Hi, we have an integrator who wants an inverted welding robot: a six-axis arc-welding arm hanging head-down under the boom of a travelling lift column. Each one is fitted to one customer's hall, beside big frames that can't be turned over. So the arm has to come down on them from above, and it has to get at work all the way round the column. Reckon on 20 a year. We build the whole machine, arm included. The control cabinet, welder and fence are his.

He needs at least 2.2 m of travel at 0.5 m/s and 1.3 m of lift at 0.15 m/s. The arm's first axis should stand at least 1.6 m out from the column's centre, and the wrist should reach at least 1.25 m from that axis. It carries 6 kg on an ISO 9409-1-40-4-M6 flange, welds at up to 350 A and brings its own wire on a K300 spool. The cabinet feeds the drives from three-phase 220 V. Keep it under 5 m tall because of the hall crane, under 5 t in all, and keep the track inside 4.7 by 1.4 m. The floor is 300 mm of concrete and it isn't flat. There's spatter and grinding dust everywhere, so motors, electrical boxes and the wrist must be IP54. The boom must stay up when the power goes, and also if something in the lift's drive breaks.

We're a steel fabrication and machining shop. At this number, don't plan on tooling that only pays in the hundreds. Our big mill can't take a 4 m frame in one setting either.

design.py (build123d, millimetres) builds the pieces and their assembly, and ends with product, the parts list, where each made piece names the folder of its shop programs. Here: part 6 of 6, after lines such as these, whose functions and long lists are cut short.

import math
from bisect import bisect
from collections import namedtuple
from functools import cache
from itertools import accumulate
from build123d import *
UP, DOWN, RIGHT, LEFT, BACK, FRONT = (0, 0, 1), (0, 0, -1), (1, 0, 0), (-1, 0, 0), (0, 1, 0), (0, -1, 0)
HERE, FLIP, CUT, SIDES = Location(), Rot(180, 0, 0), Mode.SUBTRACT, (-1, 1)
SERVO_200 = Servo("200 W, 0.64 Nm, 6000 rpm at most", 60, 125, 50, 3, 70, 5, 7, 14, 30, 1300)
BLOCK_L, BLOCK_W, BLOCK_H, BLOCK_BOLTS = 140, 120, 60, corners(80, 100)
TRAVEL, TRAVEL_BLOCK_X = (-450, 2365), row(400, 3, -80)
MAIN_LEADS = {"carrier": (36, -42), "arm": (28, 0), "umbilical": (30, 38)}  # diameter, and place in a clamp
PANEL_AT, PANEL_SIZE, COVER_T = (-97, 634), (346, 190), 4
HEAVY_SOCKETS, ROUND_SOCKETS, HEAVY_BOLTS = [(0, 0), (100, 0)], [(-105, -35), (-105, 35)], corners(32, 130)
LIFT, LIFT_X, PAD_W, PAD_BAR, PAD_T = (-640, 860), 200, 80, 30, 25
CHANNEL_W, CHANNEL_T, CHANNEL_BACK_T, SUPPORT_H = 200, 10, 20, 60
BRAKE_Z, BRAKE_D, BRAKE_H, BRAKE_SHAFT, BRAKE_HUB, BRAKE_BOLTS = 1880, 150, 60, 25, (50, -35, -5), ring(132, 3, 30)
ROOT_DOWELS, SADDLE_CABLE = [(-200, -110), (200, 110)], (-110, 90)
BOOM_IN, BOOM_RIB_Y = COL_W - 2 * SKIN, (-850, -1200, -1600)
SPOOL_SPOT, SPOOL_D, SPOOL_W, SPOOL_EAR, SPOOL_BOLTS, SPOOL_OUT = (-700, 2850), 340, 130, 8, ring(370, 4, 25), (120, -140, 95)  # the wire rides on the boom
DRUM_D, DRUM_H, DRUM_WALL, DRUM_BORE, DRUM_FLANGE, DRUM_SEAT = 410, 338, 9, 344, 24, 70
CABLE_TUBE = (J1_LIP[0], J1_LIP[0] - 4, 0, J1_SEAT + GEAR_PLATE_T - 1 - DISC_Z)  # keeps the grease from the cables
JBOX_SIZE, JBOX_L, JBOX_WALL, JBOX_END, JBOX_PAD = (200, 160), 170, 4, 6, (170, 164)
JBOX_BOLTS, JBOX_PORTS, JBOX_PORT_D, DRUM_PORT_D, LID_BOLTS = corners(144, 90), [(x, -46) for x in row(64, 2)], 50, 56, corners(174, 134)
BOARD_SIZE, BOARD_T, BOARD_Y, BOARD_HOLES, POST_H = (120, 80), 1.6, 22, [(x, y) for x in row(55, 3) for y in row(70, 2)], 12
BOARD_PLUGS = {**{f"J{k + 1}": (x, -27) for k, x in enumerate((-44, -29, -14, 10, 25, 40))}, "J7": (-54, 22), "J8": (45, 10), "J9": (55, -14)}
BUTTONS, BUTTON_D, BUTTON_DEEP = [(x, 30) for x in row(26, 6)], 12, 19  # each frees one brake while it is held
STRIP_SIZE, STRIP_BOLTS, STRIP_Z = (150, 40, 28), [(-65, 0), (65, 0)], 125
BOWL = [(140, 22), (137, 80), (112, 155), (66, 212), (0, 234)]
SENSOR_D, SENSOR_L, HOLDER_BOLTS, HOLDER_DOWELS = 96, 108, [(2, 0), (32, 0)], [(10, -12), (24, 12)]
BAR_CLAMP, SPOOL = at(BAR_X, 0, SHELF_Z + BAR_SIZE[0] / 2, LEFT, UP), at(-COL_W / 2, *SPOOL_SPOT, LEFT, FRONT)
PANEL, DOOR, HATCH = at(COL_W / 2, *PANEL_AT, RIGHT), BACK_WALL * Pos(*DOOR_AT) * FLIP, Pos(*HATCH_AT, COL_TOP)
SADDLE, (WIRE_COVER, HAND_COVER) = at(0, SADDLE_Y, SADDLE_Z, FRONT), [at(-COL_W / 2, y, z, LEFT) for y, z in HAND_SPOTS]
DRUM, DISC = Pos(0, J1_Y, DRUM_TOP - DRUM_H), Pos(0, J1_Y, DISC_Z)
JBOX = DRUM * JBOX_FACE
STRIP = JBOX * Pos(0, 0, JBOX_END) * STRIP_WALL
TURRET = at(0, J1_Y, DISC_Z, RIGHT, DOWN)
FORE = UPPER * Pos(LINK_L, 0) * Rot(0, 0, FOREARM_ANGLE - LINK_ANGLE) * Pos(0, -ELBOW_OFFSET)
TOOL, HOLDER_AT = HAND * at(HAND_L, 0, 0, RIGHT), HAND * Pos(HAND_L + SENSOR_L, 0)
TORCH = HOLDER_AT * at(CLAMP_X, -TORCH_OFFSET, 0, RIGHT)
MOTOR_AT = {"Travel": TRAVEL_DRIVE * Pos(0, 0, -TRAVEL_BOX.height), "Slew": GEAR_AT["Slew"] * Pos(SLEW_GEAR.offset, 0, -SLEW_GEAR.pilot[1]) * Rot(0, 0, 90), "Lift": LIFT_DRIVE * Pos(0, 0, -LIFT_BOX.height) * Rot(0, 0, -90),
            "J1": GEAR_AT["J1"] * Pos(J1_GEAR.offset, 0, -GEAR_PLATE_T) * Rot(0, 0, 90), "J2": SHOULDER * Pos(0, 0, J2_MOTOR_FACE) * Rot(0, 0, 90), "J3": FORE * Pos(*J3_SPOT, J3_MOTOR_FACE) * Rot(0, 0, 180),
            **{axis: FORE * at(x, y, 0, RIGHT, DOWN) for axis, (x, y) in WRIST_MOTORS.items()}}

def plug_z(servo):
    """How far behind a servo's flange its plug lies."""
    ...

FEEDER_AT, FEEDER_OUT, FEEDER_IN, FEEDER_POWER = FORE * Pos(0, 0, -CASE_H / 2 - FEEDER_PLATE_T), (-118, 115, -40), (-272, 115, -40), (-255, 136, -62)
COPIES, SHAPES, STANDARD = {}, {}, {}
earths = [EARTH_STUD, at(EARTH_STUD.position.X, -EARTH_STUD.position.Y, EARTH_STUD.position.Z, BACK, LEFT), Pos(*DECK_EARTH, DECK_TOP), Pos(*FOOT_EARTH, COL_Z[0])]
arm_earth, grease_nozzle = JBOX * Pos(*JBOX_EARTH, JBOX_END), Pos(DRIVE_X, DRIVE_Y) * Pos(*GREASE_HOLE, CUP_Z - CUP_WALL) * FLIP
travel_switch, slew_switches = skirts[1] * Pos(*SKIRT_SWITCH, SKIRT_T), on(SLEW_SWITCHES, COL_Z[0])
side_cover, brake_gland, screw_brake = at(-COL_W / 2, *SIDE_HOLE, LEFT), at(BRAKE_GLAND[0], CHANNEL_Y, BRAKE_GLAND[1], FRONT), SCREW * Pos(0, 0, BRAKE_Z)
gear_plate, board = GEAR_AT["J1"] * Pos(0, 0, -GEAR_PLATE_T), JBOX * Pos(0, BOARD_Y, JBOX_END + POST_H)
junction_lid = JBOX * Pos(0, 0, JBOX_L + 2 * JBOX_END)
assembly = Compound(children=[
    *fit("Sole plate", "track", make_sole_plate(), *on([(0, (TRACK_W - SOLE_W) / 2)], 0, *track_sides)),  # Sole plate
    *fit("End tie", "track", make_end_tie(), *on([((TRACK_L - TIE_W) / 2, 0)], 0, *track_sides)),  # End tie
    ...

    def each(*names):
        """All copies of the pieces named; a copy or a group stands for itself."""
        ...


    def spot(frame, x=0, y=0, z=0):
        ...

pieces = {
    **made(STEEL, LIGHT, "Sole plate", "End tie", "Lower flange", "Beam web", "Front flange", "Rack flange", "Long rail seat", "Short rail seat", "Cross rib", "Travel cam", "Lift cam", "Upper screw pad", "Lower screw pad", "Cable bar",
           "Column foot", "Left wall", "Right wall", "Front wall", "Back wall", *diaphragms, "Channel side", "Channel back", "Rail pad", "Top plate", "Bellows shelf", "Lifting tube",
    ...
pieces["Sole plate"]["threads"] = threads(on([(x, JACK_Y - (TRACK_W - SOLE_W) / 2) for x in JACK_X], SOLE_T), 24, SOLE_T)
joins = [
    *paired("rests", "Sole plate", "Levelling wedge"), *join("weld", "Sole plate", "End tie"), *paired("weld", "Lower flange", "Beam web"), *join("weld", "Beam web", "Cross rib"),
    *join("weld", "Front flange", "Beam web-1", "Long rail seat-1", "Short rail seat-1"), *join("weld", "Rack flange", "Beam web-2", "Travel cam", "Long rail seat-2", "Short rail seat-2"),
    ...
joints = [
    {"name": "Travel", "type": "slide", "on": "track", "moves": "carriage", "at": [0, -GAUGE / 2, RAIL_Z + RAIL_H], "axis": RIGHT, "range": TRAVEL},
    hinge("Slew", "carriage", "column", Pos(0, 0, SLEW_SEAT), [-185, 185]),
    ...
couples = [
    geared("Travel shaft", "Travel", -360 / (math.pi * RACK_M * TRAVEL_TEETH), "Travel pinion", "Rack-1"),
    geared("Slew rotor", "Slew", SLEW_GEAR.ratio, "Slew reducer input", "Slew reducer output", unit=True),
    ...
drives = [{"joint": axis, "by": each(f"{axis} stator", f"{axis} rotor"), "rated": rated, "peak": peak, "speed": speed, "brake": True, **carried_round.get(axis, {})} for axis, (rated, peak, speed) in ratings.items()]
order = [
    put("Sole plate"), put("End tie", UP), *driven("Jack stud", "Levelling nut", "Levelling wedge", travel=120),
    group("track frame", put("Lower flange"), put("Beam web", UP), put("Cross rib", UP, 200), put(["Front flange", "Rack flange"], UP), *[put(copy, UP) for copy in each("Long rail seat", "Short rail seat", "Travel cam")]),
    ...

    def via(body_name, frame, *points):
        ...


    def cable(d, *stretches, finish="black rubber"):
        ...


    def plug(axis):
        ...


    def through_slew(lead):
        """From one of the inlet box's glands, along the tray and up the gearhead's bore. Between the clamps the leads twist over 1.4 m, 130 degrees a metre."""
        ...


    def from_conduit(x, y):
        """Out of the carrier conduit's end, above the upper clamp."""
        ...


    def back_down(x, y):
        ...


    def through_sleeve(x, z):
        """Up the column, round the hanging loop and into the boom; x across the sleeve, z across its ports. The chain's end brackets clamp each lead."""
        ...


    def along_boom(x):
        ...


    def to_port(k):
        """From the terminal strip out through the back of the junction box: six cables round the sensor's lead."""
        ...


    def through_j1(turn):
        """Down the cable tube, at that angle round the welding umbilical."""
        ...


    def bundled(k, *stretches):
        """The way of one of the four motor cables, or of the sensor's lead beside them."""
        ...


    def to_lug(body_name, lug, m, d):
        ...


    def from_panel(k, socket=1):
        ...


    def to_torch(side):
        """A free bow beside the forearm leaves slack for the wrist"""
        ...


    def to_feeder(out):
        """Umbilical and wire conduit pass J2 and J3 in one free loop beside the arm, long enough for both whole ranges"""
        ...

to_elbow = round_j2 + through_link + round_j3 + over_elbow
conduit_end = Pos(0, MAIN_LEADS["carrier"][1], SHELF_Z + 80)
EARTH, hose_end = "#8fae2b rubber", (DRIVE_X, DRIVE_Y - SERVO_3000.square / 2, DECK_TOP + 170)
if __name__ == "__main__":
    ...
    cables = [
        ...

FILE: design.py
        cable(7, from_conduit(-8, -8), via("column", conduit_end, ((-35, -45, 45), (-1, -1, 0))), via("column", brake_gland, ((0, 0, -CHANNEL_BACK_T - 10), UP), ((0, 0, 22), UP)), via("column", screw_brake, ((-55, 5, -BRAKE_H), UP))),
        cable(10, from_conduit(1, -10), back_down(120, -60), via("column", PANEL, ((*HEAVY_SOCKETS[0], COVER_T - 14), UP))),
        cable(8, from_conduit(10, -7), back_down(150, -80), to_lug("column", earths[3], 10, 8), finish=EARTH),
        cable(10, from_panel(2, 0), via("column", PANEL, ((HEAVY_SOCKETS[1][0] / 2, 48, -62), RIGHT), ((HEAVY_SOCKETS[1][0], 48, COVER_T - 14), UP))),
        *[cable(6, from_panel(y / 30, 0), via("column", PANEL, ((x / 2, y, -55), LEFT), ((x, y, COVER_T - 14), UP))) for x, y in ROUND_SOCKETS],
        cable(5, from_panel(-2), via("column", HERE, ((0, 260, 560), LEFT)), via("column", slew_switches[0], ((0, 0, 30), DOWN))),
        cable(5, from_panel(-2, 0), via("column", slew_switches[1], ((0, 30, 150), DOWN), ((0, 0, 30), DOWN))),
        cable(5, from_panel(-1), via("column", HERE, ((170, 0, 1050), UP)), through_sleeve(-60, -33),
              via("boom", SADDLE, ((SADDLE_CABLE[0], SADDLE_CABLE[1] + 8, 45), DOWN), ((SADDLE_CABLE[0], SADDLE_CABLE[1] + 8, 6), DOWN), ((-LIFT_X, 120, -11), LEFT), ((-280, 60, -40), FRONT), ((-290, 6, -BLOCK_H - 5), FRONT))),
        cable(MAIN_LEADS["arm"][0], through_slew("arm"), through_sleeve(22, 16), along_boom(-45)[:-1], via("boom", DRUM, ((-42, 20, DRUM_H + 20), DOWN), ((-36, 30, 245), DOWN)),
              via("boom", JBOX * Pos(*JBOX_PORTS[1]), ((0, 6, -50), UP), ((0, 6, JBOX_END + POST_H), UP)), via("boom", STRIP, ((JBOX_PORTS[1][0], STRIP_SIZE[1] / 2, 16), FRONT))),
        *[cable(4, via("boom", board, ((x + 2, y, BOARD_T), UP)), via("boom", STRIP, ((x, -y / 2, STRIP_SIZE[2]), DOWN))) for name, (x, y) in BOARD_PLUGS.items() if name != "J9"],
        *[cable(3, via("boom", board, ((BOARD_PLUGS["J9"][0], BOARD_PLUGS["J9"][1] + 3 * k, BOARD_T), UP)), via("boom", junction_lid, ((*button, COVER_T - 19), UP))) for k, button in enumerate(BUTTONS)],
        cable(4, via("boom", STRIP, ((-70, 0, STRIP_SIZE[2]), UP)), to_lug("boom", arm_earth, 5, 4), finish=EARTH),
        cable(13, to_port(1), via("boom", DRUM, ((-40, 125, 190), (-1, -0.3, 0.4)), ((-135, 10, 220), (0, -1, 0.2)), ((-130, -50, 235), (0.2, -1, 0.1))), plug("J1")),
        cable(13, to_port(0), through_j1(125), via("turret", TURRET, ((310, -35, -70), (0.1, -1, -0.8))), plug("J2")),
        cable(11, to_port(2), through_j1(-46), bundled(0, to_elbow), via("forearm", FORE, ((-160, 0, -185), (0.3, 1, -0.6))), plug("J3")),
        *[cable(11, to_port(k + 2), through_j1(turn), bundled(k, to_elbow), via("forearm", MOTOR_AT[axis], ((SERVO_200.square / 2 + 60, 0, -plug_z(SERVO_200)), LEFT)), plug(axis))
          for axis, k, turn in (("J4", 1, -15), ("J5", 2, 16), ("J6", 3, 47))],
        cable(6, to_port(6), through_j1(75), bundled(4, to_elbow), via("forearm", FORE, ((-170, 40, -170), BACK), ((-70, 97, -135), (1, 0, 0.5))), to_torch(-15), via("tool", TOOL, ((0, -SENSOR_D / 2, 36), BACK))),
        # Umbilical with current, gas and the feeder's 24 V; wire conduit from the spool to the boom, and on to the feeder; torch cable
        cable(MAIN_LEADS["umbilical"][0], through_slew("umbilical"), through_sleeve(-22, -14), along_boom(0), via("boom", DISC, ((0, 0, CABLE_TUBE[3]), DOWN)), via("turret", DISC, ((0, 0, -BOWL[-1][1] - 8), DOWN)),
              to_feeder(0), via("forearm", FEEDER_AT, (FEEDER_POWER, RIGHT))),
        cable(11, via("boom", SPOOL, (SPOOL_OUT, RIGHT), ((300, -20, 190), (0.4, 1, 0))), via("boom", WIRE_COVER, ((0, 0, COVER_T + 22), DOWN))),
        cable(11, via("boom", WIRE_COVER, ((0, 0, COVER_T - 14), DOWN)), via("boom", HERE, ((-22, BOOM_RIB_Y[1] - 100, 3040), FRONT)), along_boom(-22)[1:], through_j1(180), to_feeder(16), via("forearm", FEEDER_AT, (FEEDER_IN, RIGHT))),
        cable(22, via("forearm", FEEDER_AT, (FEEDER_OUT, RIGHT)), to_torch(0), via("tool", TORCH, ((0, 0, -24), UP))),
    ]

    product = {
        "name": "Inverted welding robot on a travelling lift column",
        "yearly": 20,
        "pieces": pieces,
        "bodies": {body_name: [copy for name, copies in COPIES.items() for copy, (b, _) in zip(each(name), copies) if b == body_name] for body_name in ["track", *[j["moves"] for j in joints]]},
        "joins": joins,
        "joints": joints,
        "stops": [{"joint": "Travel", "at": TRAVEL[0], "between": ["Striker-1", "Travel buffer-1"]}, {"joint": "Travel", "at": TRAVEL[1], "between": ["Striker-2", "Travel buffer-3"]},
                  {"joint": "Lift", "at": LIFT[0], "between": ["Striker-5", "Lift buffer-1"]}, {"joint": "Lift", "at": LIFT[1], "between": ["Striker-6", "Lift buffer-3"]}],
        "couples": couples,
        "drives": drives,
        "tools": [{"on": "Tool flange-1", "at": spot(TOOL), "payload_kg": 6}],
        # The bellows fold and the energy chain rolls; neither stops the lift
        "slings": [[copy, "column", "boom"] for copy in each("Upper bellows", "Lower bellows", "Cable sleeve")],
        "cables": cables,
        "order": order,
        "stands": False,
        "mounted": each("Sole plate"),
        "show": [{"move": {"Lift": -300, "J2": -25, "J3": 45, "J5": -20}, "seconds": 2},
                 {"move": {"Travel": 1400, "J6": 30}, "seconds": 2.5, "steady": True},
                 {"move": {"Slew": 30, "J1": 70, "J4": 45, "J6": -60}, "seconds": 1.5},
                 {"move": {"Lift": 0, "Travel": 0, "Slew": 0, "J1": 0, "J2": 0, "J3": 0, "J4": 0, "J5": 0, "J6": 0}, "seconds": 2.5}],
        # IP54 holds for motors, boxes and wrist, whose lids are bedded on liquid sealant; rails and rack lie open
        "spec": {"grams": 4150000, "volts": 220, "ip": 54, "mates": [["Tool flange-1", "PCD 40"]]},
    }
